Subject: A gas grill for the family terrace

Hello,

Our garden-centre customers want a gas barbecue grill on a cart for eight people. We expect to sell 20,000 a year. It lives outdoors all year under a cover.

Cooking: at least 0.22 m² of cooking surface, 800 to 1,000 mm above the ground, carrying 8 kg of food. The cook wants two different heats at once, with part of the surface unheated. We need at least 9 kW in all, on bottled butane or propane. The cylinder stands on the ground beside the grill. Its regulator gives 30 mbar, and its hose ends in a G1/4 left-hand nut. Lighting must work without battery or mains. Cooked food needs a warm place, and the cook wants to read the heat with the lid shut. A rotisserie spit with 20 mm bearings should fit under the shut lid.

Handling: the lid lifts with less than 50 N, stays open by itself, and has a grip that bare hands can hold after an hour's cooking. Fat collects in something that holds 0.3 litre and is emptied without tools. There must be room for plates on both sides, 8 kg each.

Moving: one person rolls it over paving with 10 mm steps, and never lifts more than 200 N. It passes lengthwise through an 800 mm gate, so keep the depth under 750 mm. Against the wall it has 1.6 m of width. Mass is 50 kg at most. It must stay upright on a 10 degree slope, lid open or shut, and must not rack when someone leans on its side with 100 N.

It has to pass EN 498.

We are a sheet-metal maker with our own presses and enamelling. Each folded part gets one blanking die, and final assembly is done with hand tools.

Regards,
Product purchasing

---

## What the brief decides

Two heats plus an unheated part make three zones. The wall gives 1.6 m of width and the gate 750 mm of depth, so the firebox sits in the middle with a table at each end.

Loads, with the grill at 44 kg:

- **Wheel:** with 8 kg of food, and 8 kg at the outer edge of the right table, the axle carries about 39 kg, or 190 N a wheel.
- **Lifting the castor end by its table:** 432 N × 317 / (317 + 695) = 135 N.
- **Table screws:** 80 N at the edge, 357 mm out, over a 66 mm lever is about 430 N on two upper screws. Lifting puts about 360 N on each lower screw.

## Choices that shape the grill

| Question | Chosen | Alternative, and why it loses |
|---|---|---|
| Heat zones | three burners, front to rear, 195 mm apart | Two leave no second heat beside an unheated zone. Four add a valve, a burner and gas joints that no requirement asks for. |
| Running gear | two 168 mm wheels, two braked 55 mm castors | On a 10 mm step a 55 mm wheel needs a push of 1.2 times its load, a 168 mm wheel 0.54 times. Four castors would stick. Two plain feet would need lifting for every turn on the terrace. |
| Firebox | mostly enamelled sheets, riveted | A welded box must go through the furnace whole. |
| Fat | tray drawn to the rear | Drawn forwards, it meets the gas line 9 mm in front of its edge, and then the front wall. |

## Cart and tables

The base is an inverted tray, 676 × 468 mm. Four channel legs, 27 × 100 mm in 1 mm sheet, carry two 1.5 mm beams on which the firebox stands. Two folded panels close the front and brace it; bent rods brace the rear legs. The middle of each wheel's tread stands 28.5 mm outside the base, which bends the 10 mm axle: 190 N × 28.5 mm / 98 mm³ = 55 N/mm².

The tables stand 357 mm out, trims included. Each drops over two screws by its keyholes, and two more screws stop it rising when the grill is lifted by it. The firebox side is only 1 mm thick, so 2 mm nut plates back it there.

## Gas and flame

Each burner has a bought valve with its own piezo igniter and lighting tube. A 0.92 mm jet has an area of 0.665 mm². At 30 mbar, with a discharge coefficient of 0.86, butane gives 0.07 g/s, or 3.5 kW: 10.4 kW in all. Propane gives about 9.1 kW. A jet that brought propane to 10 kW would pass 3.8 kW of butane through a valve rated at 3.5 kW, so 0.92 mm stays.

The burner is a 25 mm stainless tube. Two cones form a 15 mm throat in it. Its 107 ports of 2 mm total 336 mm², or about 10 W/mm². A slotted sleeve over the air windows keeps insects out and trims the air. Roof-shaped flame tamers cover the ports against drips.

The control panel leans back 30 degrees, so that a standing cook sees the knobs.

## Grates, fat and lid

Two iron grate halves and a round middle cover 640 × 406 mm, 902 mm above the ground. A wire rack above them keeps food warm.

Liner skirts and side deflectors lead fat into the tray. The tray slopes to a drain over a 0.44 litre cup. Pips hold the tray home; lifting its rear lip frees it.

The lid weighs about 6 kg. Its centre lies some 215 mm in front of the hinge pins and the grip 448 mm, so it lifts with about 30 N. At 88 degrees its centre has passed about 65 mm behind the pins, and tabs rest on the hinge cheeks.

The grip stands 63 mm off the lid on thin stainless tubes with mica washers. Without counting the mica, each tube conducts at most 3.6 W and its screw 1.5 W with the lid 200 K over the air. The bar sheds those 10.2 W over 0.059 m² at 10 W/m²K, which makes it about 17 K warmer than the air on average. But its 1 mm stainless wall spreads heat only about 40 mm, so near the posts the rise may reach roughly 50 K.

## Materials and processes at 20,000 a year

| Pieces | Material | Process, and what it asks |
|---|---|---|
| Base, legs, beams, front panels, table tops and fascias | steel DC01, 0.8 to 1.5 mm | one die, folded, powder coated; bends of one thickness inside, pressed nuts for threads |
| Rear wall, liners, cheeks, deflectors, tamers | DC01, 0.8 to 1.5 mm | one die, folded, enamelled; rivet holes 0.5 mm larger for the enamel |
| Front wall, table brackets | DC01, 1.0 and 1.5 mm | one die, folded, heat-proof paint |
| Firebox sides, lid ends, drip tray | DC01, 1.0, 0.8 and 0.6 mm | drawn, trimmed, pierced, the tray's lip curled, enamelled; rounded corners |
| Grease cup | DC01, 0.6 mm | drawn, trimmed, curled, zinc plated; sloping walls, 28 mm corners on the rim for the curl |
| Inlet bracket | DC01, 2.0 mm | one die, folded, zinc plated |
| Lid skin | DC01, 0.8 mm | folded, rolled, enamelled after welding |
| Tray rails | galvanised DX51D, 0.8 mm | folded from coated strip |
| Castor sockets, hinge plates; handle and nut plates | DC01, 2.0 mm | blanked, the first two also formed; welded on before coating |
| Venturi cones, thermometer bezel; air shutters; lid pins | stainless 304 | drawn; rolled; cold headed |
| Control panel and ends | stainless 304, 0.8 mm | folded, welded, polished; the warning to be laser-marked |
| Burners, grip, posts | stainless 304 tube | sawn or cut; burners pierced and their tails pressed flat, grip drilled |
| Manifold | S235 tube, 16 × 1.2 mm | plug and gas line brazed on, painted |
| Axle, braces, cup holder; rack | S235 bar and wire | cut and bent; zinc plated, the rack welded and chromed |
| Grates | cast iron | sand cast, enamelled; 3 degrees of draft, 6 mm bars, a 9 mm rim on the round grate to feed them |
| Wheels and caps; table trims | PP; ASA | moulded; even walls, slides for the tread |
| Knobs, grip caps; knob bezels | PA6; PBT-GF30 | moulded |

Bought: valves, jets, corrugated gas line, castors, thermometer, clips, knob rings, bumpers, mica and plain washers, screws, nuts and rivets.

A blanked edge can cut even under its coat. So the blanks are brushed before folding, and the drawn parts after piercing, until their edges are round to about 0.2 mm. On 0.6 mm sheet that is too little for the lip that the hand pulls the tray by and for the rim of the cup: both are curled into a 4 mm roll. The cup's roll lies on top, because the rim's underside rests on the holder's wires. The tray's sides stay flat for the rails.

## Order of assembly

1. Weld the castor sockets into the base. Fit castors, axle and wheels, then legs, beams, panels and braces.
2. Rivet the coated sheets of the firebox together.
3. Clamp the valves on the manifold, screw them to the control panel and test for leaks.
4. Lay in the burners, push on the panel so that the jets enter them, then screw down their tails.
5. Set the firebox on the cart, connect the inlet and hang the tables.
6. Slide in the tray and cup; lay in tamers, grates and rack; pin on the lid.

## Check against the brief

| Target | Verdict |
|---|---|
| Width 1.6 m; depth 750 mm | met: 1,390 mm; 643 mm over knobs and wheel caps, about 675 mm with the lid open |
| Mass 50 kg | met: 44 kg |
| Surface 0.22 m², 800 to 1,000 mm high | met: 0.26 m² at 902 mm |
| Three zones | met: three burners, each with its own valve from high to low |
| 9 kW | met on butane, 10.4 kW; propane, about 9.1 kW, has no margin: to be tested; if short, it needs a larger jet and a valve rated above 3.5 kW |
| G1/4 left-hand; lighting without battery | met: bulkhead inlet; a piezo in each valve |
| Warm place; heat reading | met: rack and lid thermometer |
| 20 mm spit bearings | met: 24 mm notches, lid edge nearly 12 mm from the spit's axis; a roast of more than about 45 mm radius needs the warming rack lifted out |
| Food 8 kg | about 75 N on each liner with the grates; hot ledges to be tested |
| Tables 8 kg each | screws at 11 N/mm²; flexing of the sides to be tested |
| Lid under 50 N, stays open | met by estimate: about 30 N |
| Grip in bare hands | open: perhaps too hot near the posts, so the bar needs insulating sleeves there; then to be tested; the lid also radiates to it |
| Fat 0.3 litre, no tools | met: 0.44 litre; it comes out behind, so the grill is first rolled off the wall |
| 10 mm steps; lift 200 N | lift met: 135 N at the castor end; the large wheels then need about 160 N of push on a step, to be tested |
| 10 degree slope | about 14 degrees by estimate, forwards with the lid shut; to be tested |
| Leaning with 100 N | to be tested |
| EN 498 | to be tested |
| Outdoors all year under a cover | not shown: plated steel and the rivet holes in the enamel need a corrosion test |
| Cylinder beside the grill | room under the right table, 825 mm high and 294 mm out from the wheels |
| Final assembly with hand tools | met: once parts are welded, brazed and fitted with pressed nuts, only screws, blind rivets, clips and push fits remain |

Weak spots that stay open:

- There is no flame-failure device, so the cook must watch the flame; under a shut lid nobody can, and gas that collects there may flash on relighting. Before release each valve needs a thermocouple cut-off. The control panel is also to carry a lasting warning, not in the model yet, laser-marked in 5 mm letters on the 113 mm between two knob bezels, where the grip doesn't hide it: light only with the lid open, and when a flame has died, shut all valves and leave the lid up for five minutes before relighting.
- The jets' parallel threads have no seal, and the leak test must cover them.
- The grate's top is only 95 mm above the burners, so even browning needs a cooking test.
- The steel ring inside each knob may get hot; the PA6 round it has to be checked after an hour's cooking.
- The half grates may shrink hollow beside the round opening; the first castings get cut open.
- The drip tray's flat sides and nose are 0.6 mm edges, only brushed and enamelled. They may still cut a hand that carries the tray off to wash it, so they must get a flat hem, and the rails room for it.

design.py (build123d, millimetres) builds the pieces and their assembly, and ends with product, the parts list, where each made piece names the folder of its shop programs. Part 1 of 3:

FILE: design.py
"""Three-burner gas barbecue on a cart, 10.5 kW."""
from functools import cache
from math import asin, atan2, cos, degrees, hypot, pi, radians, sin, sqrt

from build123d import *

WIDTH = 1390
HALF_W, HALF_D = 338, 234  # cart and firebox
BASE_Z, CART_Z, DECK_Z = 114, 727, 915  # tops of base, cart and tables
THIN, T, T_FRAME, T_BRACKET, T_PLATE = 0.6, 0.8, 1.0, 1.5, 2.0  # sheet gauges
M4_HOLE, M6_HOLE, RIVET_HOLE, M4_CLINCH, M6_CLINCH, RIVET_NUT_HOLE = 4.5, 6.6, 3.4, 5.4, 8.7, 9
ENAMEL_T = 0.25
FIRED_RIVET_HOLE, FIRED_M4_HOLE, FIRED_M6_HOLE = (d + 2 * ENAMEL_T for d in (RIVET_HOLE, M4_HOLE, M6_HOLE))  # holes that the enamel narrows

# Cart
BASE_H, BASE_RETURN = 42, 10
LEG_W, LEG_D, LIP = 27, 100, 26
LEG_H, LEG_Y = CART_Z - T_BRACKET - BASE_Z, HALF_D - LEG_D / 2
FOOT_X, FOOT_PITCH = 14, 20
LIP_HOLE, PANEL_H, PANEL_HOLES, SEAM_X = 16, 306, (92, 266), 200  # screw places
LIP_X, LIP_Y = HALF_W - LEG_W, HALF_D - LIP_HOLE
LIP_ZS = [row * PANEL_H + z for row in (0, 1) for z in PANEL_HOLES]
VENT_D, VENT_PITCH, VENT_Z = 19, (43.3, 31.5), 206.5
BEAM_H, BEAM_SCREW_Y, BEAM_SCREW_Z, TAB_Y, TAB_Z = 15, 32, -9, 175, 14
BRACE_D, BRACE_REACH, BRACE_END, BRACE_KNEE, BRACE_BEND, BRACE_FLAT = 8, PANEL_HOLES[0], 10, 60, 16, 20
WHEEL_R, WHEEL_W, WHEEL_Y, AXLE_X, AXLE_D = 84, 34, 245, 317, 10
WEB_Z, HUB_END, PEG_R, PEG_D, PEG_SEAT, BARB = 14, 22, 48, 4, 12, 0.9
PEG_REACH, BARB_WAYS = WHEEL_W - PEG_SEAT + 0.3, (90, 180, 0)  # the cap's pegs
CLIP_Y, CLIP_HOLE = WHEEL_Y + HUB_END + 3.4, 2.5
AXLE_L = 552
CASTOR_X, CASTOR_Y, CASTOR_D, CASTOR_W, CASTOR_TYRE, CASTOR_TRAIL = -319, 202, 55, 42, 15, 16
CASTOR_H, STEM_D, STEM_L, SOCKET_H = BASE_Z - BASE_H + T_FRAME, 11, 22, 17  # push-in castor stem 11 x 22
SOCKET_W, SOCKET_TONGUE, SOCKET_STRUT, SOCKET_FOOT = 58, 22, 19, 22

# Firebox: heights count from the deck
BOX_H, RIM, RIM_R = DECK_Z - CART_Z, 14, 3
INNER_X, RIM_X, RIM_Y = HALF_W - T_FRAME, HALF_W - 8.5, HALF_D - T
PEAK, PEAK_FEET, NOTCH, NOTCH_R = (30, 120), (-162, 112), (14, 99), 12
PEAK_HOLES, PEAK_HOLE_D = [(-3, 16), (39, 16)], 8
EMBOSS, EMBOSS_DEPTH = [(-127, 4), (93, 4), (27, 100)], 2.5
WALL_RIVETS, HOOD_RIVETS, FOOT_RIVETS = (-25, -150), (25, 115), [(70, -38), (120, -38)]
LINER_RIVET_Y, LINER_RIVETS = 188, (-96, -112)
CHEEK_X, CHEEK_FRONT, CHEEK_H, CHEEK_FLANGE = 323.5, 42, 135, 24
HOOD_X, BUMPER_Y, BUMPER_HOLE = CHEEK_X - 10, 221, 4.5
GRATE_Z, TAMER_Z, TRAY_Z = -23, -77, -186  # ledges
SHELF_Y, GRATE_Y, WEB_Y, SKIRT_Z, SEAT_D, SEAT_H = 205, 192, 176, -151, 7, 2  # steps of the liners and their pressed seats
RAIL_Y, RAIL_L, GUIDE_L, SHELF_L, RAIL_STEP, RAIL_RIVET_Y, RAIL_RIVET_Z = 10, 414, 440, 460, -168, 140, -161.5
SHED_L, SHED_TIP, SHED_KNEE, SHED_MITRE, SHED_RIVETS = 412, (288, TRAY_Z + 5.2), -153.5, 28, [(y, -146) for y in (-135, -45, 45, 135)]  # side deflectors

# Control panel and gas train
NOSE = [(-250.5, 0), (-283.5, -22.5)]  # the chamfer that panel and tables share
FRONT_Y, SLOPE_Z, SLOPE_L, TILT, PANEL_TAPER = NOSE[1][0], -49, 115, 30, 15
CHIN_Y, CHIN_Z = FRONT_Y - SLOPE_L * sin(radians(TILT)), SLOPE_Z - SLOPE_L * cos(radians(TILT))
FASCIA = [(-HALF_D, 0), *NOSE, (FRONT_Y, SLOPE_Z), (CHIN_Y, CHIN_Z), (CHIN_Y, -172), (-308, -BOX_H), (-285, -BOX_H)]
END_SCREW_Y, END_SCREWS = -242, (-50, -157)
BURNER_XS = (-195, 0, 195)
BEZEL_R, BEZEL_FLOOR, KNOB_R, KNOB_H, KNOB_Z, KNOB_WALL, KNOB_CREASE, KNOB_BEVEL = 41, 2, 31, 33, 6, 2.5, 10.5, 22
SPINDLE_D, SPINDLE_FLAT, VALVE_SCREW_X, VALVE_PUSH, VALVE_TURN = 8, 6.5, 16.5, 3, 180  # 8 mm D-spindle
KNOB_HUB_R, KNOB_HUB_L, KNOB_GRIP, KNOB_RING_Z = 5.7, 12, 8, 20.5
PORT_Z, SADDLE_Y, STRAP_SCREW_Z, OUTLET_Z, NOZZLE_L, JET_BORE = -20, -30, 13, -42, 32, 0.92
LIGHTER_X, LIGHTER_L, ELECTRODE_Y = 21, 125, 11
FACE = Location((0, (FRONT_Y + CHIN_Y) / 2, (SLOPE_Z + CHIN_Z) / 2), (90 - TILT, 0, 0))  # middle of the sloping face
VALVE = FACE * Pos(0, 0, -T)
OUTLET = Location((0, 0, OUTLET_Z), (TILT - 180, 0, 180))  # on the valve: z to the rear, y up, x to the left
_, OUTLET_Y, BURNER_Z = (VALVE * OUTLET).position
_, PIPE_Y, PIPE_Z = (VALVE * Pos(0, SADDLE_Y, PORT_Z)).position
PIPE_D, PIPE_WALL, PIPE_ENDS, BUNG_L, PIPE_PORT = 16, 1.2, (-230, 255), 6, 4
INLET_X, INLET_Y, INLET_Z, INLET_DROP, G_QUARTER = 289, -195, 600 - DECK_Z, 26.5, 13.16  # G1/4 left-hand inlet
INLET_L, INLET_FLATS, INLET_KEY = 20, 22, 17  # its stub, its hexagon, and the smaller one that sits in the bracket
BURNER_D, BURNER_L, BURNER_FLAT, BURNER_Y, TAIL_Y = 25, 429, 16, OUTLET_Y + 20, 166
THROAT_D, THROAT_Z, CONE_L, CONE_SKIRT, CONE_T = 15, 58, 24, 5, 0.4  # the venturi
WINDOW, WINDOW_OFF, WINDOW_Z, MATCH_HOLE = (56, 40), 4, BURNER_Z + 3, 32  # for burner and lighting tube; for a match
CRADLE_D, CRADLE_RISE = BURNER_D + 2, 11
AIR_D, AIR_Z, SHUTTER_R, SHUTTER_T, SHUTTER_L, SHUTTER_GAP = 20, 18, BURNER_D / 2 - 0.04, 0.4, 30, 8  # air windows and their shutter
SCREEN_SLOT, SCREEN_ANGLES = (22, 1.2), [side + 10.5 * i for side in (0, 180) for i in range(-5, 6)]
PORT_D, PORTS, CARRY_OVER = 2, [110 + 5.5 * i for i in range(50)], range(-66, 67, 22)

# Cooking parts and grease tray
TAMER_W, TAMER_H, TAMER_SKIRT = 55, 44, 12
GRATE_W, GRATE_D, GRATE_T, GRATE_R, BAR_W, BAR_PITCH, GRATE_DRAFT, LUG_H = 319, 406, 10, 150, 6, 20, 3, 5
GRATE_RIM = 9  # the round grate's rim feeds the ends of its bars as the iron freezes
RACK_X, RACK_YS, CARRIER_D, CARRIER_DROP, RAIL_D, WIRE_D, WIRE_BEND = 310, (60, 190), 6, 22, 6, 4, 8
RACK_FRONT, RACK_REAR, RACK_UPSTAND, RACK_L, RACK_PITCH, RACK_WIRES = 42, 205, 28, 580, 28, 21
WELD_SINK = 0.04
TRAY_W, TRAY_FRONT, TRAY_REAR, TRAY_DEPTH, DRAIN_Y, DRAIN, DRAIN_R = 320, -180, 258, 36, 90, (70, 36), 8
TRAY_NOSE, TRAY_LIP = (9, 24), 16
PIP_X, PIP_Y, PIP_R, PIP_H, PIP_HOLE = 311, 212, 8, 1.3, 11  # pips under the tray's flange drop into the rails
HOLDER_D, HOLDER_X, HOLDER_END, HOLDER_FLAT, HOLDER_FRONT, HOLDER_REAR, HOLDER_DROPS = 5, 55, 10, 20, -90, 108, (30, 66)
HUMP = (20, 8)  # the holder's wires rise behind the cup
CUP, CUP_R, CUP_H, CUP_RIM, CUP_Y = (100, 160), 18, 30, 10, 7.5
CURL_R = 2  # the rolled edges of the tray's lip and the cup's rim
TRAY_TIP, CUP_RISE = 0.55, 11  # degrees that free the pips and clear the humps

# Lid: its outline runs from the front foot over the top, in steps of (straight, radius, turn)
LID_FRONT, LID_Z, LID_BAND, LID_RIM, LID_OPEN = -240, 3, 27, 11, 88
SPIT_RIM, SPIT_SPAN = 6, (24, 50)  # the rim is narrower round the recess for the spit
DIAL_SEAT = 12  # a short flat under the thermometer
LID_STEPS = [(92, 54, -28), (1, 378, -13), (DIAL_SEAT, 378, -9), (1, 50, -26), (1, 720, -24), (1, 53, -80), (55, 88, -138), (24, 28, 80)]
LID_LOW = [(-210, -10), (260, -10), (260, 200), (-100, 200), (-210, 60)]  # here the ends have a narrow rim and no skin
PIVOT, PIN_D, SHOULDER_D, PIN_HEAD_D, PIN_HEAD_H, PIN_L, PIN_HOLE = (136, 95), 8, 10, 14, 2, 23, 2
SHOULDER_L, SHOULDER_HOLE = HALF_W - CHEEK_X + 1, SHOULDER_D + 1
CLIP_PLAY = 0.5  # between the enamelled cheek and the pin's cross hole
PIN_HOLE_Z = SHOULDER_L + T_BRACKET + 2 * ENAMEL_T + CLIP_PLAY + PIN_HOLE / 2
STOP_R, STOP_HALF, HINGE_DEPTH = 90, 9, HALF_W - T - CHEEK_X - 1  # hinge plates; open, their tabs lie on the cheeks
HINGE_ANGLE = LID_OPEN + degrees(atan2(STOP_HALF, STOP_R) + asin((CHEEK_H - PIVOT[1]) / hypot(STOP_R, STOP_HALF)))
HANDLE, HANDLE_L, HANDLE_WALL, HANDLE_Z, POST_X, POST_D, POST_WALL, POST_L = (45, 20), 525, 1, 61, 242, 22, 1, 59
MICA_T = 2  # heat breaks at both ends of each post
PLUG_L, CATCH_D, CATCH_AT = 13, 5, 10.5  # the caps' plugs and the holes that they catch in
DIAL_BEZEL_R, DIAL_BEZEL_H, DIAL_R, DIAL_HOLE = 43, 9, 33, 9

# Side tables
TRIM_W, TRIM_R, TRIM_WALL, TABLE_H = 20.5, 11, 2.5, 90
TABLE_L = WIDTH / 2 - HALF_W - TRIM_W
SLOT, SLOT_PITCH, SLOT_ROWS = (57, 3), 60.5, (11, 22, 33)
KEY_Y, KEY_Z, KEY_DROP, LOCK_Z, NUT_PLATE = 219, -20, 12, -70, (22, 76)
EAR_X, EAR_RIVETS, FASCIA_RIVETS, LIP_RIVET_Z, RETURN_RIVET_Y, TABLE_RETURN = 20, (-26, -76), (-100, 100), -11, 226, 15
TRIM_SCREWS, TRIM_SCREW_Z, TRIM_HOLE = (-170, 0, 170), -45, 5.5

# Patterns and paths that follow from the sizes
BOTH = (1, -1)
FOOT_SPOTS = [(s * (HALF_W - FOOT_X), e * LEG_Y + f * FOOT_PITCH) for s in BOTH for e in BOTH for f in BOTH]
BRACE_SPOTS = [(s * (LIP_X - BRACE_REACH), LIP_Y) for s in BOTH]
BEAM_SCREW_YS = [s * LEG_Y + e * BEAM_SCREW_Y for s in (-1, 1) for e in BOTH]
MOUNT_SPOTS, KEY_SPOTS, LOCK_SPOTS = ([(y, z), (-y, z)] for y, z in ((TAB_Y, TAB_Z - BOX_H), (KEY_Y, KEY_Z), (KEY_Y, LOCK_Z)))
RAIL_SPOTS = [(RAIL_Y + s * RAIL_RIVET_Y, RAIL_RIVET_Z) for s in BOTH]
LINER_SPOTS = [(s * LINER_RIVET_Y, z) for s in BOTH for z in LINER_RIVETS]
SIDE_HOLES = [(M6_CLINCH, MOUNT_SPOTS), (FIRED_M6_HOLE, KEY_SPOTS + LOCK_SPOTS), (FIRED_RIVET_HOLE, RAIL_SPOTS + SHED_RIVETS + LINER_SPOTS + FOOT_RIVETS),
              (PEAK_HOLE_D, PEAK_HOLES), (MATCH_HOLE, [(0, BURNER_Z)])]
END_PLAN = [(HALF_W - PANEL_TAPER, CHIN_Y - 1), (HALF_W, FRONT_Y - 1), (HALF_W, -HALF_D)]
PEGS = [Location(hole.position, (0, 0, way)) * Pos(0.8, 0) for hole, way in zip(PolarLocations(PEG_R, 3, 90), BARB_WAYS)]
LUGS = PolarLocations(GRATE_R, 4, -67.5, 180).locations
KNOB_FACET = Location((0, KNOB_CREASE, KNOB_H), (-KNOB_BEVEL, 0, 0))
CASTOR_AXLE = (CASTOR_TRAIL, 0, CASTOR_D / 2 - CASTOR_H)
CARRIER_PATH = [(-RACK_X, 0, -CARRIER_DROP), (-RACK_X, 0, 0), (RACK_X, 0, 0), (RACK_X, 0, -CARRIER_DROP)]
WIRE_PATH = [(0, RACK_FRONT, 0), (0, RACK_REAR, 0), (0, RACK_REAR, RACK_UPSTAND)]
CROSSING = (RAIL_D + WIRE_D) / 2 - WELD_SINK
RAIL_PLACES = [(RACK_FRONT + 4, -CROSSING), (RACK_REAR + CROSSING, RACK_UPSTAND - 4)]
HOLDER_SIDE = [(HOLDER_END, 0), (HOLDER_FRONT, 0), (HOLDER_FRONT, -HOLDER_DROPS[0]), (HOLDER_REAR, -HOLDER_DROPS[0]),
               (HOLDER_REAR + HUMP[0], HUMP[1] - HOLDER_DROPS[0]), (HOLDER_REAR + HUMP[0], -HOLDER_DROPS[1])]
HOLDER_PATH = [(-s * HOLDER_X, y, z) for s in BOTH for y, z in HOLDER_SIDE[::s]]
PIN_OUTLINE = [(0, -PIN_L), (PIN_D / 2 - 0.5, -PIN_L), (PIN_D / 2, 0.5 - PIN_L), (PIN_D / 2, -SHOULDER_L), (SHOULDER_D / 2, -SHOULDER_L), (SHOULDER_D / 2, 0),
               (PIN_HEAD_D / 2, 0), (PIN_HEAD_D / 2, PIN_HEAD_H - 0.8), (PIN_HEAD_D / 2 - 0.8, PIN_HEAD_H), (0, PIN_HEAD_H)]
BUNG_R = PIPE_D / 2 - PIPE_WALL - 0.05
BUNG_OUTLINE = [(0, -BUNG_L), (BUNG_R - 0.5, -BUNG_L), (BUNG_R, 0.5 - BUNG_L), (BUNG_R, 0), (PIPE_D / 2, 0), (PIPE_D / 2, 2.5), (0, 2.5)]
UP, DOWN = (Align.CENTER, Align.CENTER, Align.MIN), (Align.CENTER, Align.CENTER, Align.MAX)


def strip(plane, width, corners, t=T):
    """Folded sheet, centred on plane, with bends of one thickness inside; the metal lies to the left of the corners."""
    p = [Vector(c) for c in corners]
    radii = [2 * t if (b - a).cross(c - b).Z > 0 else t for a, b, c in zip(p, p[1:], p[2:])]
    with BuildPart() as sheet:
        with BuildSketch(plane):
            with BuildLine():
                FilletPolyline(*p, radius=radii)
                offset(amount=t, side=Side.LEFT)
            make_face()
        extrude(amount=width / 2, both=True)
    return sheet.part


def holes(plane, d, spots, depth=2 * WIDTH):
    """Round holes in the part being built, square to plane."""
    with Locations(plane), Locations(*spots):
        Cylinder(d / 2, depth, mode=Mode.SUBTRACT)


def roots(body, z):
    """The edges where bosses stand on a flat face at height z."""
    return [e for face in body.faces().filter_by(Plane.XY).filter_by_position(Axis.Z, z - 0.01, z + 0.01) for w in face.inner_wires() for e in w.edges()]


def turned(*outline):
    """A body of revolution from its (radius, height) outline."""
    with BuildPart() as body:
        with BuildSketch(Plane.XZ):
            Polygon(*outline, align=None)
        revolve(axis=Axis.Z)
    return body.part


def wire(d, bend, corners):
    """Round wire, bent at the corners."""
    with BuildPart() as rod:
        with BuildLine() as path:
            FilletPolyline(*corners, radius=bend)
        with BuildSketch(Plane(corners[0], z_dir=Vector(corners[1]) - corners[0])):
            Circle(d / 2)
        sweep(path=path.line)
    return rod.part


def flat_end(d, length, hole, hole_at):
    """A rod's end hammered flush with its -y side, from z = 0 to where it is round again."""
    with BuildPart() as end:
        with BuildSketch(Plane.XY.offset(length)) as flat, Locations((0, -0.3 * d)):
            Rectangle(1.96 * d, 0.4 * d)
        with BuildSketch(Plane.XY.offset(length + 1.2 * d)):
            Circle(d / 2)
        loft()
        extrude(flat.sketch, amount=-length)
        holes(Plane.XZ, hole, [(0, hole_at)])
    return end.part


def pinched_end(d, wall, length):
    """A tube's end pressed shut, from z = 0 to where it is round again."""
    wide = pi * (d - wall) / 2 + wall
    with BuildPart() as end:
        for inset, mode in (0, Mode.ADD), (wall, Mode.SUBTRACT):
            with BuildSketch(Plane.XY.offset(length)):
                Rectangle(wide - 2 * inset, max(2 * (wall - inset), 0.1))
            with BuildSketch(Plane.XY.offset(length + 1.2 * d)):
                Circle(d / 2 - inset)
            loft(mode=mode)
        with BuildSketch():
            Rectangle(wide, 2 * wall)
        extrude(amount=length)
    return end.part


# ---- Cart

def make_base():
    x, y, low = HALF_W, HALF_D, -BASE_H
    with BuildPart() as base:
        add(strip(Plane.YZ, 2 * x - 4 * T_FRAME, [(y - BASE_RETURN, low), (y, low), (y, 0), (-y, 0), (-y, low), (BASE_RETURN - y, low)], T_FRAME))
        add(strip(Plane.XZ, 2 * y - 4 * T_FRAME, [(x, low), (x, 0), (-x, 0), (-x, low)], T_FRAME))
        holes(Plane.XY, M6_CLINCH, FOOT_SPOTS + BRACE_SPOTS, 4)
        holes(Plane.XZ, AXLE_D + 0.3, [(AXLE_X, WHEEL_R - BASE_Z)])
    return base.part


def make_castor_socket():  # two posts are welded to the base's end, and the strut's foot under its deck
    t, web, deck = T_PLATE, -INNER_X - CASTOR_X, BASE_H - 2 * T_FRAME
    post = (SOCKET_W - SOCKET_TONGUE) / 2 - t
    with BuildPart() as socket:
        add(strip(Plane.XZ, SOCKET_TONGUE, [(12, SOCKET_H), (web, SOCKET_H), (web, 0), (SOCKET_STRUT, 0),
                                            (SOCKET_STRUT, deck - t), (SOCKET_STRUT + SOCKET_FOOT, deck - t)], t))
        add(strip(Plane.XZ, SOCKET_W, [(web, SOCKET_H - 4 * t), (web, 0), (SOCKET_STRUT - 2 * t, 0)], t))
        with Locations((SOCKET_STRUT + t, 0, deck - t)):
            Box(SOCKET_FOOT - t, SOCKET_W, t, align=(Align.MIN, Align.CENTER, Align.MIN))
        with Locations((web, 0, 2 * t)), GridLocations(0, SOCKET_W - post, 1, 2):
            Box(t, post, deck - T_FRAME - 2 * t, align=(Align.MIN, Align.CENTER, Align.MIN))
        holes(Plane.XY, STEM_D + 0.2, [(0, 0)])
    return socket.part


def make_leg():
    y, t = LEG_D / 2, T_FRAME
    with BuildPart() as leg:
        add(strip(Plane.XY.offset(LEG_H / 2), LEG_H, [(-LEG_W, LIP - y), (-LEG_W, -y), (0, -y), (0, y), (-LEG_W, y), (-LEG_W, y - LIP)], t))
        Box(6 * t, LEG_D, 6 * t, mode=Mode.SUBTRACT)  # relief for the foot
        with Locations((0, 0, LEG_H)):
            Box(6 * t, LEG_D, 2 * T_BRACKET, mode=Mode.SUBTRACT)  # and for the beam's bend
        add(strip(Plane.XZ, LEG_D - 8 * t, [(2 - LEG_W, 0), (0, 0), (0, 10)], t))
        holes(Plane.XY, M6_HOLE, [(-FOOT_X, i * FOOT_PITCH) for i in (-1, 0, 1)], 4)
        holes(Plane.YZ.offset(-LEG_W), M6_CLINCH, [(s * (y - LIP_HOLE), z) for s in BOTH for z in [*LIP_ZS, PANEL_H + VENT_Z]], 4)
        holes(Plane.YZ, M4_CLINCH, [(s * BEAM_SCREW_Y, CART_Z + BEAM_SCREW_Z - BASE_Z) for s in BOTH], 4)
    return leg.part

def make_beam():
    with BuildPart() as beam:
        add(strip(Plane.XZ, 2 * HALF_D, [(T_BRACKET, -BEAM_H), (T_BRACKET, 0), (-LEG_W, 0)], T_BRACKET))
        with Locations((0, -TAB_Y), (0, TAB_Y)):
            Box(3 * LEG_W, 35, 8, mode=Mode.SUBTRACT)
        with BuildSketch(Plane.YZ), Locations((-TAB_Y, 5), (TAB_Y, 5)):  # tabs that take the firebox
            RectangleRounded(30, 38, 8)
        extrude(amount=T_BRACKET)
        holes(Plane.YZ, M6_HOLE, [(s * TAB_Y, TAB_Z) for s in BOTH])
        holes(Plane.YZ, M4_HOLE, [(y, BEAM_SCREW_Z) for y in BEAM_SCREW_YS])
    return beam.part


def make_lower_panel():
    with BuildPart() as panel:
        add(strip(Plane.XY.offset(PANEL_H / 2), PANEL_H - 4 * T, [(-LIP_X, LIP), (-LIP_X, 0), (LIP_X, 0), (LIP_X, LIP)]))
        add(strip(Plane.YZ, 2 * LIP_X - 4 * T, [(LIP, PANEL_H), (0, PANEL_H), (0, 0), (LIP, 0)]))
        holes(Plane.YZ, M6_HOLE, [(LIP_HOLE, z) for z in PANEL_HOLES])
        holes(Plane.XY, M6_HOLE, [(s * SEAM_X, LIP_HOLE) for s in BOTH])
    return panel.part

def make_upper_panel():
    with BuildPart() as panel:
        add(make_lower_panel())
        holes(Plane.XZ, VENT_D, [Pos(0, VENT_Z) * spot for spot in GridLocations(*VENT_PITCH, 13, 2)])
        holes(Plane.XZ, M4_HOLE, [(INLET_X, VENT_Z)])
        holes(Plane.YZ.offset(LIP_X), M6_HOLE, [(LIP_HOLE, VENT_Z)], 4)
    return panel.part


def make_brace():
    r, tip = BRACE_D / 2, BRACE_REACH + BRACE_END
    round_to = tip - BRACE_FLAT - 1.2 * BRACE_D
    with BuildPart() as brace:
        add(wire(BRACE_D, BRACE_BEND, [(-round_to, 0, r), (-BRACE_KNEE, 0, r), (-r, 0, BRACE_KNEE), (-r, 0, round_to)]))
        with Locations(Plane((-tip, 0, r), (0, 1, 0), (1, 0, 0)), Plane((-r, 0, tip), (0, -1, 0), (0, 0, -1))):
            add(flat_end(BRACE_D, BRACE_FLAT, M6_HOLE, BRACE_END))
    return brace.part


def make_axle():
    with BuildPart() as axle:
        Cylinder(AXLE_D / 2, AXLE_L, rotation=(90, 0, 0))
        chamfer(axle.edges().filter_by(GeomType.CIRCLE), 0.8)
        holes(Plane.XY, CLIP_HOLE, [(0, s * CLIP_Y) for s in BOTH])
    return axle.part


def make_wheel():
    r, w = WHEEL_R, WHEEL_W
    tread = [p for z in (9, 17, 25) for p in [(r, z - 1.4), (r - 1.5, z - 0.7), (r - 1.5, z + 0.7), (r, z + 1.4)]]
    with BuildPart() as wheel:
        add(turned((0, WEB_Z), (r - 14, WEB_Z), (r - 13, 0), (r - 3, 0), (r, 3), *tread, (r, w - 2), (r - 1.5, w),
                   (r - 3.2, w), (r - 4, 3), (r - 10, 3), (r - 11, WEB_Z + 3), (0, WEB_Z + 3)))
        fillet([e for e in wheel.edges().filter_by(GeomType.CIRCLE) if e.radius < r - 3.5], 1)
        for z, half, length, mode in (WEB_Z, 10, r - 12.5, Mode.ADD), (WEB_Z + 3, 7.6, r - 8, Mode.SUBTRACT):  # six hollow spokes
            for angle in 0, 60, 120:
                with BuildSketch(Plane.YZ.rotated((0, 0, angle))):
                    Polygon((-half, z), (2.5 - half, z - 9), (half - 2.5, z - 9), (half, z), align=None)
                extrude(amount=length, both=True, mode=mode)
        add(turned((0, HALF_D + 1 - WHEEL_Y), (8, HALF_D + 1 - WHEEL_Y), (8.5, WEB_Z - 8), (8, HUB_END), (0, HUB_END)))
        with Locations((0, 0, WEB_Z)), PolarLocations(PEG_R, 3, 90):
            Cone(4.8, 5.2, WEB_Z - PEG_SEAT, align=DOWN)
        holes(Plane.XY, PEG_D + 2, PolarLocations(PEG_R, 3, 90).locations)
        bore = AXLE_D / 2 + 0.15
        add(turned((0, -12), (bore + 0.25, -12), (bore, WEB_Z + 1), (bore + 0.1, HUB_END), (0, HUB_END)), mode=Mode.SUBTRACT)
    return wheel.part


def make_wheel_cap():  # it also covers the open side of the tyre
    with BuildPart() as cap:
        add(turned((0, 0), (WHEEL_R - 2, 0), (WHEEL_R - 2, 1.8), (WHEEL_R - 2.6, 2.4), (WHEEL_R - 11.5, 2.4), (WHEEL_R - 12, 3), (0, 3)))
        with Locations(*PEGS):
            Cone(PEG_D / 2, PEG_D / 2 + 0.25, PEG_REACH, align=DOWN)
            with Locations((BARB + 0.1, 0, -PEG_REACH)):
                Cone(0.9, PEG_D / 2, 5, align=DOWN)
        fillet(roots(cap, 0), 0.8)
        with PolarLocations(WHEEL_R - 5, 3, 30):  # studs that centre it in the tyre
            Cone(1.3, 1.5, 4, align=DOWN)
    return cap.part


# ---- Firebox

def pan(outline, depth, inset):
    """The outside of a drawn pan, or with inset its inside: the flat face on top, the rim toward -z."""
    with BuildPart() as body:
        with BuildSketch(Plane.XY.offset(-inset)):
            add(outline)
            if inset:
                offset(amount=-inset)
        extrude(amount=inset - depth)
        fillet(body.edges().group_by(Axis.Z)[-1], RIM_R - inset)
    return body.part


def side_outline():
    with BuildSketch() as outline:
        with BuildLine():
            FilletPolyline((-RIM_Y, -BOX_H), (RIM_Y, -BOX_H), (RIM_Y, 0), (PEAK_FEET[1], 0), PEAK, (PEAK_FEET[0], 0), (-RIM_Y, 0),
                           radius=[6, 6, 6, 64, 6, 40, 6], close=True)
        make_face()
    return outline.sketch


def side_form(depth, inset=0):
    with BuildSketch() as panel:
        Polygon(*EMBOSS, align=None)
        with Locations(NOTCH):
            Circle(NOTCH_R + 15, mode=Mode.SUBTRACT)
        fillet(panel.vertices(), 5)
    with BuildPart() as form:
        add(pan(side_outline(), depth, inset))
        for z, smaller in (0, 0.01), (EMBOSS_DEPTH, 2):  # the sunk triangle in the peak
            with BuildSketch(Plane.XY.offset(-z - inset)):
                add(panel.sketch)
                offset(amount=inset / 2 - smaller)
        loft(ruled=True, mode=Mode.SUBTRACT)
    return form.part


@cache
def make_right_side():
    with BuildPart() as side:
        add(side_form(RIM))
        add(side_form(RIM + 1, T_FRAME), mode=Mode.SUBTRACT)
        with BuildSketch(), Locations((NOTCH[0], NOTCH[1] + 20)):  # notch for a spit
            SlotCenterToCenter(40, 2 * NOTCH_R, rotation=90)
        extrude(amount=-RIM, mode=Mode.SUBTRACT)
        for d, spots in SIDE_HOLES:
            holes(Plane.XY, d, spots)
        holes(Plane.YZ, FIRED_RIVET_HOLE, [(z, RIM_X - HALF_W) for z in WALL_RIVETS])
        holes(Plane.XZ, BUMPER_HOLE, [(s * BUMPER_Y, RIM_X - HALF_W) for s in BOTH], 6)
    return side.part


def make_left_side():
    return mirror(make_right_side(), Plane.YZ)


def make_right_cheek():
    t, inner, rear, step = T_BRACKET, CHEEK_X - CHEEK_FLANGE, RIM_Y - 2 * T_BRACKET, GRATE_Z - 1
    with BuildPart() as cheek:
        add(strip(Plane.XZ.offset(-(CHEEK_FRONT + rear) / 2), rear - CHEEK_FRONT, [(CHEEK_X, -3), (CHEEK_X, CHEEK_H), (inner, CHEEK_H)], t))
        add(strip(Plane.XY.offset((CHEEK_H - 2 * t - 3) / 2), CHEEK_H - 2 * t + 3, [(CHEEK_X, CHEEK_FRONT), (CHEEK_X, RIM_Y), (inner, RIM_Y)], t))
        add(strip(Plane.XZ.offset(-95), 90, [(INNER_X, step - 24), (INNER_X, step), (CHEEK_X, step), (CHEEK_X, 0)], t))  # foot, and side stop of the grate
        holes(Plane.YZ, PIN_D + 0.3 + 2 * ENAMEL_T, [PIVOT])
        holes(Plane.YZ, FIRED_RIVET_HOLE, FOOT_RIVETS)
        holes(Plane.XZ, FIRED_RIVET_HOLE, [(HOOD_X, z) for z in HOOD_RIVETS])
        holes(Plane.XY.offset(CHEEK_H), CARRIER_D + 6, [(RACK_X - 1.5, y) for y in RACK_YS], 4)
    return cheek.part


def make_left_cheek():
    return mirror(make_right_cheek(), Plane.YZ)


def make_front_wall():
    x, height = HALF_W - T, BOX_H - 2
    with BuildPart() as wall:
        add(strip(Plane.XY.offset(height / 2 - BOX_H), height, [(x, NOSE[0][0]), (x, -RIM_Y), (-x, -RIM_Y), (-x, NOSE[0][0])], T_FRAME))
        with BuildSketch(Plane.XZ.offset(RIM_Y)):
            with Locations(*[(bx - WINDOW_OFF, WINDOW_Z + CRADLE_RISE) for bx in BURNER_XS]):
                RectangleRounded(*WINDOW, 6)
            with Locations(*[(bx, BURNER_Z) for bx in BURNER_XS]):  # cradles hold the burners' mouths in line with the jets
                Circle(CRADLE_D / 2)
            with Locations((INLET_X, -BOX_H)):  # way for the gas line
                SlotCenterToCenter(2 * (BOX_H + PIPE_Z), 30, rotation=90)
        extrude(amount=T_FRAME, mode=Mode.SUBTRACT)
        holes(Plane.XZ, RIVET_HOLE, [(s * RIM_X, z) for s in BOTH for z in WALL_RIVETS])
        holes(Plane.YZ, M4_CLINCH, [(END_SCREW_Y, z) for z in END_SCREWS])
    return wall.part


def make_rear_wall():
    low = TRAY_Z + 18
    with BuildPart() as wall:
        add(strip(Plane.YZ, 2 * HALF_W, [(HALF_D - 15, low), (HALF_D, low), (HALF_D, 160), (HALF_D - 20, 185)]))
        with Locations((-HALF_W, HALF_D), (HALF_W, HALF_D)):  # hood and lower lip stand between the sides
            Box(2 * (HALF_W - CHEEK_X), 60, 200, align=UP, mode=Mode.SUBTRACT)
            with Locations((0, 0, low)):
                Box(2 * (HALF_W - CHEEK_X), 60, 8, mode=Mode.SUBTRACT)
        with BuildSketch(Plane.XZ.offset(-HALF_D)), Locations((0, -85)), GridLocations(95, 18, 6, 5):  # vents
            SlotOverall(70, 8)
        extrude(amount=T, mode=Mode.SUBTRACT)
        holes(Plane.XZ, FIRED_RIVET_HOLE, [(s * x, z) for s in BOTH for x, zs in ((RIM_X, WALL_RIVETS), (HOOD_X, HOOD_RIVETS)) for z in zs])
    return wall.part


def liner(skirt):
    """Inner wall with ledges for the grates and the tamers; its skirt leads grease to the tray."""
    steps = [(HALF_D - 3, -5), (SHELF_Y, -5), (SHELF_Y, GRATE_Z), (GRATE_Y, GRATE_Z), (GRATE_Y, TAMER_Z), (WEB_Y, TAMER_Z)]
    t, top, bottom, ear = T_FRAME, TAMER_Z - 2 * T_FRAME, BURNER_Z + T_FRAME, LINER_RIVET_Y + 10
    with BuildPart() as sheet:
        add(strip(Plane.YZ, 2 * INNER_X - 4 * t, steps + skirt, t))
        add(strip(Plane.XY.offset((top + bottom) / 2), top - bottom, [(-INNER_X, ear), (-INNER_X, WEB_Y), (INNER_X, WEB_Y), (INNER_X, ear)], t))
        holes(Plane.YZ, FIRED_RIVET_HOLE, [(LINER_RIVET_Y, z) for z in LINER_RIVETS])
        for z, mode in (TAMER_Z, Mode.ADD), (TAMER_Z - t, Mode.SUBTRACT):  # pressed seats stand inside the tamers' skirts
            with Locations(*[(x + s * (TAMER_W - SEAT_D / 2 - 2), (GRATE_Y + WEB_Y + t) / 2, z) for x in BURNER_XS for s in BOTH]):
                Cone(SEAT_D / 2, SEAT_D / 2 - SEAT_H, SEAT_H, align=UP, mode=mode)
    return sheet.part


def make_front_liner():
    with BuildPart() as front:
        add(liner([(WEB_Y, SKIRT_Z + 8.5), (WEB_Y - 18, SKIRT_Z + 1)]))
        with BuildSketch(Plane.XZ.offset(-WEB_Y)), Locations(*[(x + WINDOW_OFF, WINDOW_Z) for x in BURNER_XS]):
            RectangleRounded(*WINDOW, 6)
        extrude(amount=-T_FRAME, mode=Mode.SUBTRACT)
    return front.part


def make_rear_liner():
    ledge = BURNER_Z - THIN
    with BuildPart() as rear:
        add(liner([(WEB_Y, ledge), (TAIL_Y - 8, ledge), (TAIL_Y - 18, SKIRT_Z + 1)]))
        holes(Plane.XY.offset(ledge), M4_CLINCH, [(x, TAIL_Y) for x in BURNER_XS], 4)
    return rear.part


def make_tray_rail():  # its shelf stands out behind the firebox, where the tray is laid on it
    guide, shelf, edge = TRAY_W + 1.5 + T, TRAY_Z - T, TRAY_W - 19
    with BuildPart() as rail:
        add(strip(Plane.XZ, RAIL_L, [(guide, shelf + 5), (guide, RAIL_STEP), (INNER_X, RAIL_STEP), (INNER_X, RAIL_RIVET_Z + 6.5)]))
        add(strip(Plane.XZ, GUIDE_L, [(edge, shelf), (guide, shelf), (guide, RAIL_STEP - 3)]))
        with Locations((edge, 0, shelf)):
            Box(guide - edge - 4 * T, SHELF_L, T, align=(Align.MIN, Align.CENTER, Align.MIN))
        holes(Plane.YZ, RIVET_HOLE, [(s * RAIL_RIVET_Y, RAIL_RIVET_Z) for s in BOTH])
        holes(Plane.XY, PIP_HOLE, [(PIP_X, s * (PIP_Y - RAIL_Y)) for s in BOTH])
    return rail.part


def make_side_deflector():  # leads grease over the rail into the tray; its edge keeps the drawn-out tray level
    tip, knee = Vector(SHED_TIP[0], 0, SHED_TIP[1] - T), Vector(INNER_X, 0, SHED_KNEE - T)
    with BuildPart() as shed:
        add(strip(Plane.XZ, SHED_L, [(tip.X, tip.Z), (knee.X, knee.Z), (INNER_X, SHED_RIVETS[0][1] + 8)]))
        with BuildSketch(Plane(tip, knee - tip, (knee - tip).cross(Vector(0, 1)))), GridLocations(0, SHED_L, 1, 2):  # mitres guide the tray's nose under it
            RegularPolygon(SHED_MITRE, 4)
        extrude(amount=2 * T, both=True, mode=Mode.SUBTRACT)
        holes(Plane.YZ, FIRED_RIVET_HOLE, SHED_RIVETS)
    return shed.part


def make_nut_plate():  # backs the side where a table hangs
    with BuildPart() as plate:
        with BuildSketch():
            RectangleRounded(*NUT_PLATE, 3)
        extrude(amount=T_PLATE)
        holes(Plane.XY, M6_CLINCH, [(0, s * (KEY_Z - LOCK_Z) / 2) for s in BOTH])
    return plate.part


# ---- Control panel and gas train

def make_control_panel():
    with BuildPart() as panel:
        add(strip(Plane.YZ, 2 * HALF_W, FASCIA))
        with BuildSketch():
            Polygon(*END_PLAN, *[(-x, y) for x, y in END_PLAN[::-1]], align=None)
        extrude(amount=-BOX_H, mode=Mode.INTERSECT)
        holes(Plane(FACE), SPINDLE_D + 4, [(x, 0) for x in BURNER_XS], 4)
        holes(Plane(FACE), M4_HOLE, [(x + s * VALVE_SCREW_X, 0) for x in BURNER_XS for s in BOTH], 4)
    return panel.part


def make_right_panel_end():
    with BuildPart() as end:
        add(strip(Plane.XY, 2 * BOX_H, [(HALF_W - PANEL_TAPER + 0.5, CHIN_Y + 1), *END_PLAN[1:]]))
        with BuildSketch(Plane.YZ) as inside:
            Polygon(*FASCIA[:-1], (-HALF_D, -BOX_H), align=None)
            offset(amount=-T, kind=Kind.INTERSECTION)
            fillet(inside.vertices(), 2 * T)
        extrude(amount=HALF_W, mode=Mode.INTERSECT)
        holes(Plane.YZ, M4_HOLE, [(END_SCREW_Y, z) for z in END_SCREWS])
    return end.part


def make_left_panel_end():
    return mirror(make_right_panel_end(), Plane.YZ)


def make_knob_bezel():
    r = BEZEL_R
    with BuildPart() as bezel:
        with BuildSketch(Plane.XZ) as section:
            Polygon((6, 0), (r - 5.7, 0), (r - 5.4, 5.6), (r - 4.2, 5.6), (r - 3.9, 2), (r - 2, 1.6), (r - 1.8, 0),
                    (r, 0), (r - 0.05, 3), (r - 2.2, 4), (r - 2.4, 6), (r - 4.6, 8), (r - 7, 8), (r - 7.5, BEZEL_FLOOR), (6.1, BEZEL_FLOOR), align=None)
            fillet([v for v in section.vertices() if v.Y > 0], 0.5)
        revolve(axis=Axis.Z)
        holes(Plane.XY, M4_HOLE, [(s * VALVE_SCREW_X, 0) for s in BOTH])
    return bezel.part


def knob_body(inset):
    with BuildPart() as body:
        Cone(KNOB_R - inset, KNOB_R - inset - 0.7, KNOB_H - inset, align=UP)
        split(bisect_by=Plane(KNOB_FACET).offset(-inset), keep=Keep.BOTTOM)
        fillet([e for e in body.edges() if e.bounding_box().min.Z > KNOB_H / 2], 0.8)
    return body.part


def make_knob():
    seat = KNOB_H - KNOB_WALL
    with BuildPart() as knob:
        add(knob_body(0))
        with PolarLocations(KNOB_R - 0.2, 60, 3):  # grip ribs
            Cone(1.1, 0.85, 13, align=UP)
        add(knob_body(KNOB_WALL), mode=Mode.SUBTRACT)
        with Locations((0, 0, seat)):
            Cone(KNOB_HUB_R, KNOB_HUB_R + 0.12, KNOB_HUB_L, align=DOWN)
        fillet(roots(knob, seat), 0.7)
        with BuildSketch(Plane.XY.offset(seat)):  # grips the 8 mm D-spindle
            add(spindle_section(0.08))
        extrude(amount=-KNOB_GRIP, mode=Mode.SUBTRACT)
        with BuildSketch(Plane.XY.offset(seat - KNOB_GRIP)):
            add(spindle_section(-0.1))
        extrude(amount=KNOB_GRIP - seat, taper=-1, mode=Mode.SUBTRACT)
        with BuildSketch(Plane.XY.offset(seat - 1)):  # the hub is slit, and a steel ring keeps it closed
            Rectangle(2 * KNOB_HUB_R + 2, 1.4)
        extrude(amount=-KNOB_HUB_L, taper=-1, mode=Mode.SUBTRACT)
        with Locations(KNOB_FACET * Pos(0, 15, 2.2)):  # the mark that points up at off
            Sphere(3, mode=Mode.SUBTRACT)
    return knob.part


def make_manifold():
    start, end = PIPE_ENDS
    with BuildPart() as pipe:
        with BuildSketch(Plane.YZ.offset(start)):
            Circle(PIPE_D / 2)
            Circle(PIPE_D / 2 - PIPE_WALL, mode=Mode.SUBTRACT)
        extrude(amount=end - start)
        holes(Plane.XZ.offset(-PIPE_D / 2), PIPE_PORT, [(x, 0) for x in BURNER_XS], PIPE_D)
    return pipe.part


def make_manifold_plug():
    return turned(*BUNG_OUTLINE)


def make_inlet_bracket():  # it sits in the panel's corner, screwed to the panel and to the leg
    t, left, right, rear, top = T_PLATE, -17, LIP_X - T - INLET_X, INLET_Y + 17, INLET_DROP + 12
    front, side = -RIM_Y + 2 * t, right - 2 * t
    with BuildPart() as bracket:
        add(strip(Plane.YZ.offset((left + side) / 2), side - left, [(-RIM_Y, top), (-RIM_Y, -t), (rear, -t)], t))
        add(strip(Plane.XZ.offset(-(front + rear) / 2), rear - front, [(left, -t), (right, -t), (right, top)], t))
        with BuildSketch(), Locations((0, INLET_Y)):  # keys the inlet against the spanner
            RegularPolygon(INLET_KEY / 2 + 0.1, 6, major_radius=False)
        extrude(amount=-t, mode=Mode.SUBTRACT)
        holes(Plane.XZ, M4_CLINCH, [(0, INLET_DROP)])
        holes(Plane.YZ, M6_HOLE, [(-LIP_Y, INLET_DROP)])
    return bracket.part


def make_burner():
    r = BURNER_D / 2
    with BuildPart() as burner:
        Cylinder(r, BURNER_L - BURNER_FLAT - 1.2 * BURNER_D, align=UP)
        Hole(r - THIN)
        with Locations(Location((0, 0, BURNER_L), (180, 0, 0))):
            add(pinched_end(BURNER_D, THIN, BURNER_FLAT))
        holes(Plane.YZ, AIR_D, [(0, AIR_Z)])
        for angle in CARRY_OVER:  # ports over the top carry the flame from one row to the other
            holes(Plane.XZ.rotated((0, 0, angle)).offset(r), PORT_D, [(0, PORTS[0])], 4)
        holes(Plane.YZ, PORT_D, [(0, z) for z in PORTS])
        holes(Plane.XZ, M4_HOLE, [(0, TAIL_Y - BURNER_Y)])
    return burner.part

def venturi_form(inset, depth=0):
    r, tip = BURNER_D / 2 - THIN - 0.02 - inset, THROAT_D / 2 + 2 - inset
    with BuildPart() as form:
        with BuildSketch(Plane.XZ) as section:
            Polygon((0, -depth), (r, -depth), (r, CONE_SKIRT), (tip, CONE_L - inset), (0, CONE_L - inset), align=None)
            fillet([v for v in section.vertices() if v.X > 1 and v.Y > 1], 1.6 - inset)
        revolve(axis=Axis.Z)
    return form.part


def make_venturi_cone():
    with BuildPart() as cone:
        add(venturi_form(0))
        add(venturi_form(CONE_T), mode=Mode.SUBTRACT)
        Hole(THROAT_D / 2)
    return cone.part


def make_air_shutter():  # a sprung sleeve: its slots screen the air windows, and turning it trims the air
    with BuildPart() as shutter:
        Cylinder(SHUTTER_R + SHUTTER_T, SHUTTER_L, 360 - SHUTTER_GAP, rotation=(0, 0, SHUTTER_GAP / 2 - 90), align=(None, None, Align.CENTER))
        Cylinder(SHUTTER_R, SHUTTER_L, mode=Mode.SUBTRACT)
        with BuildSketch(*[Plane.YZ.rotated((0, 0, angle)).offset(SHUTTER_R - 1) for angle in SCREEN_ANGLES]):
            SlotOverall(*SCREEN_SLOT, rotation=90)
        extrude(amount=2, mode=Mode.SUBTRACT)
    return shutter.part

# ---- Cooking parts and grease tray

def make_flame_tamer():
    roof = [(TAMER_W, 0), (TAMER_W, TAMER_SKIRT), (0, TAMER_H), (-TAMER_W, TAMER_SKIRT), (-TAMER_W, 0)]
    with BuildPart() as tamer:
        add(strip(Plane.XZ, 2 * GRATE_Y - 4, roof))
        for s in BOTH:
            slope = Plane((s * TAMER_W / 2, 0, (TAMER_H + TAMER_SKIRT) / 2), (0, 1, 0), (s * (TAMER_H - TAMER_SKIRT), 0, TAMER_W))
            holes(slope, 8, [Pos(end * 150, 0) * spot for end in BOTH for spot in GridLocations(16, 15, 4, 3)], 4)
    return tamer.part


def cast_grid(outline, openings):
    """A plate with draft, less its openings, whose corners are rounded."""
    with BuildPart() as grid:
        extrude(outline, GRATE_T, taper=GRATE_DRAFT)
        for opening in openings.faces():
            if opening.area > 150:
                extrude(offset(offset(opening, -2.5, mode=Mode.PRIVATE), 2.5, mode=Mode.PRIVATE), GRATE_T, taper=-GRATE_DRAFT, mode=Mode.SUBTRACT)
    return grid.part


def make_grate_half():
    middle, hole = 1 + GRATE_W / 2, GRATE_R + 2
    with BuildSketch() as outline:
        with Locations((middle, 0)):
            Rectangle(GRATE_W, GRATE_D)
        Circle(hole, mode=Mode.SUBTRACT)
    with BuildSketch() as openings:
        with Locations((middle, 0)), GridLocations(0, BAR_PITCH, 1, 20):
            Rectangle(GRATE_W - 2 * BAR_W, BAR_PITCH - BAR_W)
        Circle(hole + BAR_W + 2, mode=Mode.SUBTRACT)
    with BuildPart() as grate:
        add(cast_grid(outline.sketch, openings.sketch))
        with BuildSketch(), Locations(*LUGS):  # lugs that carry the round grate
            RectangleRounded(20, 20, 4)
        extrude(amount=-LUG_H, taper=GRATE_DRAFT)
    return grate.part


def make_round_grate():
    with BuildSketch() as outline:
        Circle(GRATE_R)
    with BuildSketch() as openings:
        with GridLocations(GRATE_R + BAR_W, BAR_PITCH, 2, 14):
            Rectangle(GRATE_R, BAR_PITCH - BAR_W)
        Circle(GRATE_R - GRATE_RIM, mode=Mode.INTERSECT)
    return cast_grid(outline.sketch, openings.sketch)


def make_rack_carrier():
    return wire(CARRIER_D, WIRE_BEND, CARRIER_PATH)


def make_rack_wire():
    return wire(WIRE_D, WIRE_BEND, WIRE_PATH)


def make_rack_rail():
    with BuildPart() as rail:
        Cylinder(RAIL_D / 2, RACK_L, rotation=(0, 90, 0))
    return rail.part


def tray_form(under):
    """All that lies above the tray's upper face, or with under above its lower face."""
    with BuildPart() as form:
        for z, y, size, r in (0, 28, (594, 388), 24), (-8, 28, (574, 368), 14), (-TRAY_DEPTH, DRAIN_Y, (150, 60), 12):
            with BuildSketch(Plane.XY.offset(z - under)), Locations((0, y)):
                RectangleRounded(size[0] + 0.7 * under, size[1] + 0.7 * under, r + 0.35 * under)
        loft(ruled=True)
        with Locations((0, 0, -under)):
            Box(2 * TRAY_W + 100, 2 * TRAY_REAR + 100, 20, align=UP)
        rim = form.faces().filter_by(Plane.XY).sort_by(Axis.Z)[1]
        fillet(rim.inner_wires()[0].edges(), 4 - under)
        with Locations(*[(s * PIP_X, PIP_Y, PIP_R - PIP_H - THIN) for s in BOTH]):
            Sphere(PIP_R - THIN + under, rotation=(90, 0, 0))
        with Locations((0, TRAY_REAR - under, 0)):  # the rear edge is turned down, to pull by
            Box(2 * TRAY_W + 100, 50 + under, TRAY_DEPTH, align=(Align.CENTER, Align.MIN, Align.MAX))
        fillet(form.edges().filter_by(Axis.X).sort_by_distance((0, TRAY_REAR, 0))[0], 4 - under)
    return form.part


def curl(plane, length=0, bend=0):
    """A thin sheet's edge rolled back over itself, straight or round a corner; the sheet comes along plane's x, under the roll."""
    with BuildPart() as roll:
        with BuildSketch(plane):
            Circle(CURL_R)
            Circle(CURL_R - THIN, mode=Mode.SUBTRACT)
            Rectangle(2 * CURL_R, 2 * CURL_R, align=(Align.MAX, Align.MAX), mode=Mode.SUBTRACT)
        if bend:
            revolve(axis=Axis(plane.origin - plane.x_dir * bend, plane.y_dir), revolution_arc=90)
        else:
            extrude(amount=length / 2, both=True)
    return roll.part


def make_drip_tray():
    half = [(TRAY_W - TRAY_NOSE[0], TRAY_FRONT), (TRAY_W, TRAY_FRONT + TRAY_NOSE[1]), (TRAY_W, RIM_Y), (INNER_X, RIM_Y), (INNER_X, TRAY_REAR + 5)]
    with BuildPart() as tray:
        add(tray_form(THIN))
        add(tray_form(0), mode=Mode.SUBTRACT)
        with BuildSketch() as plan:  # a tapered nose, and ears that stop it against the sides
            Polygon(*half, *[(-x, y) for x, y in half[::-1]], align=None)
            fillet([v for v in plan.vertices() if v.Y < 0 or abs(v.X) > TRAY_W + 1], 4)
            with Locations((0, DRAIN_Y)):
                RectangleRounded(*DRAIN, DRAIN_R, mode=Mode.SUBTRACT)
        extrude(amount=-2 * TRAY_DEPTH, mode=Mode.INTERSECT)
        with Locations((0, TRAY_REAR, CURL_R - TRAY_LIP)):
            Box(WIDTH, 20, TRAY_DEPTH, align=DOWN, mode=Mode.SUBTRACT)
        add(curl(Plane((0, TRAY_REAR - CURL_R, CURL_R - TRAY_LIP), (0, 0, -1), (-1, 0, 0)), 2 * INNER_X))  # the lip's edge, curled forwards
        holes(Plane.XY, FIRED_M4_HOLE, [(s * HOLDER_X, DRAIN_Y) for s in BOTH])
    return tray.part


def make_cup_holder():
    start = HOLDER_END - HOLDER_FLAT - 1.2 * HOLDER_D
    with BuildPart() as holder:
        add(wire(HOLDER_D, WIRE_BEND, [(-HOLDER_X, start, 0), *HOLDER_PATH[1:-1], (HOLDER_X, start, 0)]))
        with Locations(*[Plane((s * HOLDER_X, HOLDER_END, 0), (-1, 0, 0), (0, -1, 0)) for s in BOTH]):
            add(flat_end(HOLDER_D, HOLDER_FLAT, M4_HOLE, HOLDER_END))
    return holder.part


def cup_form(under):
    """All that lies above the cup's inside, or with under above its outside."""
    with BuildPart() as form:
        with BuildSketch(Plane.XY.offset(-under)):
            RectangleRounded(CUP[0] + 2 * under, CUP[1] + 2 * under, CUP_R + under)
        extrude(amount=-CUP_H, taper=8)
        fillet(form.edges().group_by(Axis.Z)[0], 5 + under)
        with Locations((0, 0, -under)):
            Box(CUP[0] + 80, CUP[1] + 80, 20, align=UP)
        fillet(form.faces().filter_by(Plane.XY).sort_by(Axis.Z)[1].inner_wires()[0].edges(), 3 - under)
    return form.part


def make_grease_cup():
    x, y, bend = (size + CUP_RIM - CURL_R for size in (CUP[0] / 2, CUP[1] / 2, CUP_R))  # the middle of the curl
    with BuildPart() as cup:
        add(cup_form(THIN))
        add(cup_form(0), mode=Mode.SUBTRACT)
        with BuildSketch():
            RectangleRounded(2 * x, 2 * y, bend)
        extrude(amount=-2 * CUP_H, mode=Mode.INTERSECT)
        for turn, a, b in (0, x, y), (90, y, x), (180, x, y), (270, y, x):  # the rim's edge, curled up and inwards: a side and the corner after it
            add(Rot(0, 0, turn) * curl(Plane((a, 0, CURL_R - THIN), (1, 0, 0), (0, -1, 0)), 2 * (b - bend)))
            add(Rot(0, 0, turn) * curl(Plane((a, b - bend, CURL_R - THIN), (1, 0, 0), (0, -1, 0)), bend=bend))
    return cup.part


# ---- Lid

@cache
def lid_outline():
    with BuildSketch() as outline:
        with BuildLine():
            at, way = Vector(LID_FRONT, LID_Z), Vector(0, 1)
            for straight, radius, turn in LID_STEPS:
                Line(at, at + way * straight)
                arc = JernArc(at + way * straight, way, radius, turn)
                at, way = arc @ 1, arc % 1
            Polyline(at, at + way * (LID_Z - at.Y) / way.Y, (LID_FRONT, LID_Z))
        make_face()
        fillet(outline.vertices().group_by(Axis.Y)[0].sort_by(Axis.X)[-1], 40)
        fillet(outline.vertices().group_by(Axis.Y)[0].sort_by(Axis.X)[0], 6)
    return outline.sketch


def spit_centre():
    return next(e.arc_center for e in lid_outline().edges().filter_by(GeomType.CIRCLE) if abs(e.radius - LID_STEPS[-1][1]) < 0.01)


def spit_relief():
    """What the rim loses round the recess, seen from below."""
    side = [(SPIT_SPAN[1], -LID_BAND), (SPIT_SPAN[1], -LID_RIM), (SPIT_SPAN[0], -SPIT_RIM)]
    return [(spit_centre().X + s * u, z) for s in BOTH for u, z in side[::s]]


def dial_place():
    seat = min(lid_outline().edges().filter_by(GeomType.LINE), key=lambda e: abs(e.length - DIAL_SEAT))
    (y, z, _), (dy, dz, _) = seat @ 0.5, seat % 0.5
    return Location(Plane((0, y, z), (1, 0, 0), (0, -abs(dz), abs(dy))).offset(-T))


def make_lid_skin():
    with BuildPart() as skin:
        with BuildSketch(Plane.YZ):
            offset(lid_outline(), -T)
            offset(lid_outline(), -2 * T, mode=Mode.SUBTRACT)
            Polygon(*LID_LOW, align=None, mode=Mode.SUBTRACT)
        extrude(amount=HALF_W - RIM_R - 1, both=True)
        holes(Plane.XZ.offset(-LID_FRONT), FIRED_M6_HOLE, [(s * POST_X, HANDLE_Z) for s in BOTH], 6)
        holes(Plane(dial_place()), DIAL_HOLE, [(0, 0)], 6)
    return skin.part


@cache
def make_right_lid_end():
    with BuildPart() as end:
        add(pan(lid_outline(), LID_BAND, 0))
        add(pan(lid_outline(), LID_BAND + 1, T), mode=Mode.SUBTRACT)
        with BuildSketch(Plane.XY.offset(-LID_RIM)):
            Polygon(*LID_LOW, align=None)
        extrude(amount=-LID_BAND, mode=Mode.SUBTRACT)
        with BuildSketch(Plane.XZ):
            Polygon(*spit_relief(), align=None)
        extrude(amount=-LID_LOW[2][1], mode=Mode.SUBTRACT)
        holes(Plane.XY, SHOULDER_HOLE, [PIVOT])
    return end.part


def make_left_lid_end():
    return mirror(make_right_lid_end(), Plane.YZ)


def make_hinge_plate():  # brings the pin's bearing close to the cheek, and stops the open lid
    t, wall, foot, crown = T_PLATE, 12, 28, HINGE_DEPTH - T_PLATE
    start, end = -11, STOP_R - t - 1
    with BuildPart() as plate:
        add(strip(Plane.YZ.offset((start + end) / 2), end - start, [(-foot, 0), (-wall, 0), (-wall, crown), (wall, crown), (wall, 0), (foot, 0)], t))
        Box(-start, 2 * foot, 2 * t, align=(Align.MAX, Align.CENTER, Align.MIN), mode=Mode.SUBTRACT)
        add(strip(Plane.XZ, 2 * STOP_HALF, [(end - 5, crown), (STOP_R + t, crown), (STOP_R + t, HINGE_DEPTH + 7)], t))
        holes(Plane.XY, SHOULDER_HOLE, [(0, 0)])
    return plate.part


def make_handle_plate():  # spreads the post's load over the skin
    with BuildPart() as plate:
        with BuildSketch():
            RectangleRounded(90, 64, 8)
            Circle(FIRED_M6_HOLE / 2, mode=Mode.SUBTRACT)
        extrude(amount=T_PLATE)
    return plate.part


def make_lid_pin():
    with BuildPart() as pin:
        add(turned(*PIN_OUTLINE))
        holes(Plane.YZ, PIN_HOLE, [(0, -PIN_HOLE_Z)])
    return pin.part
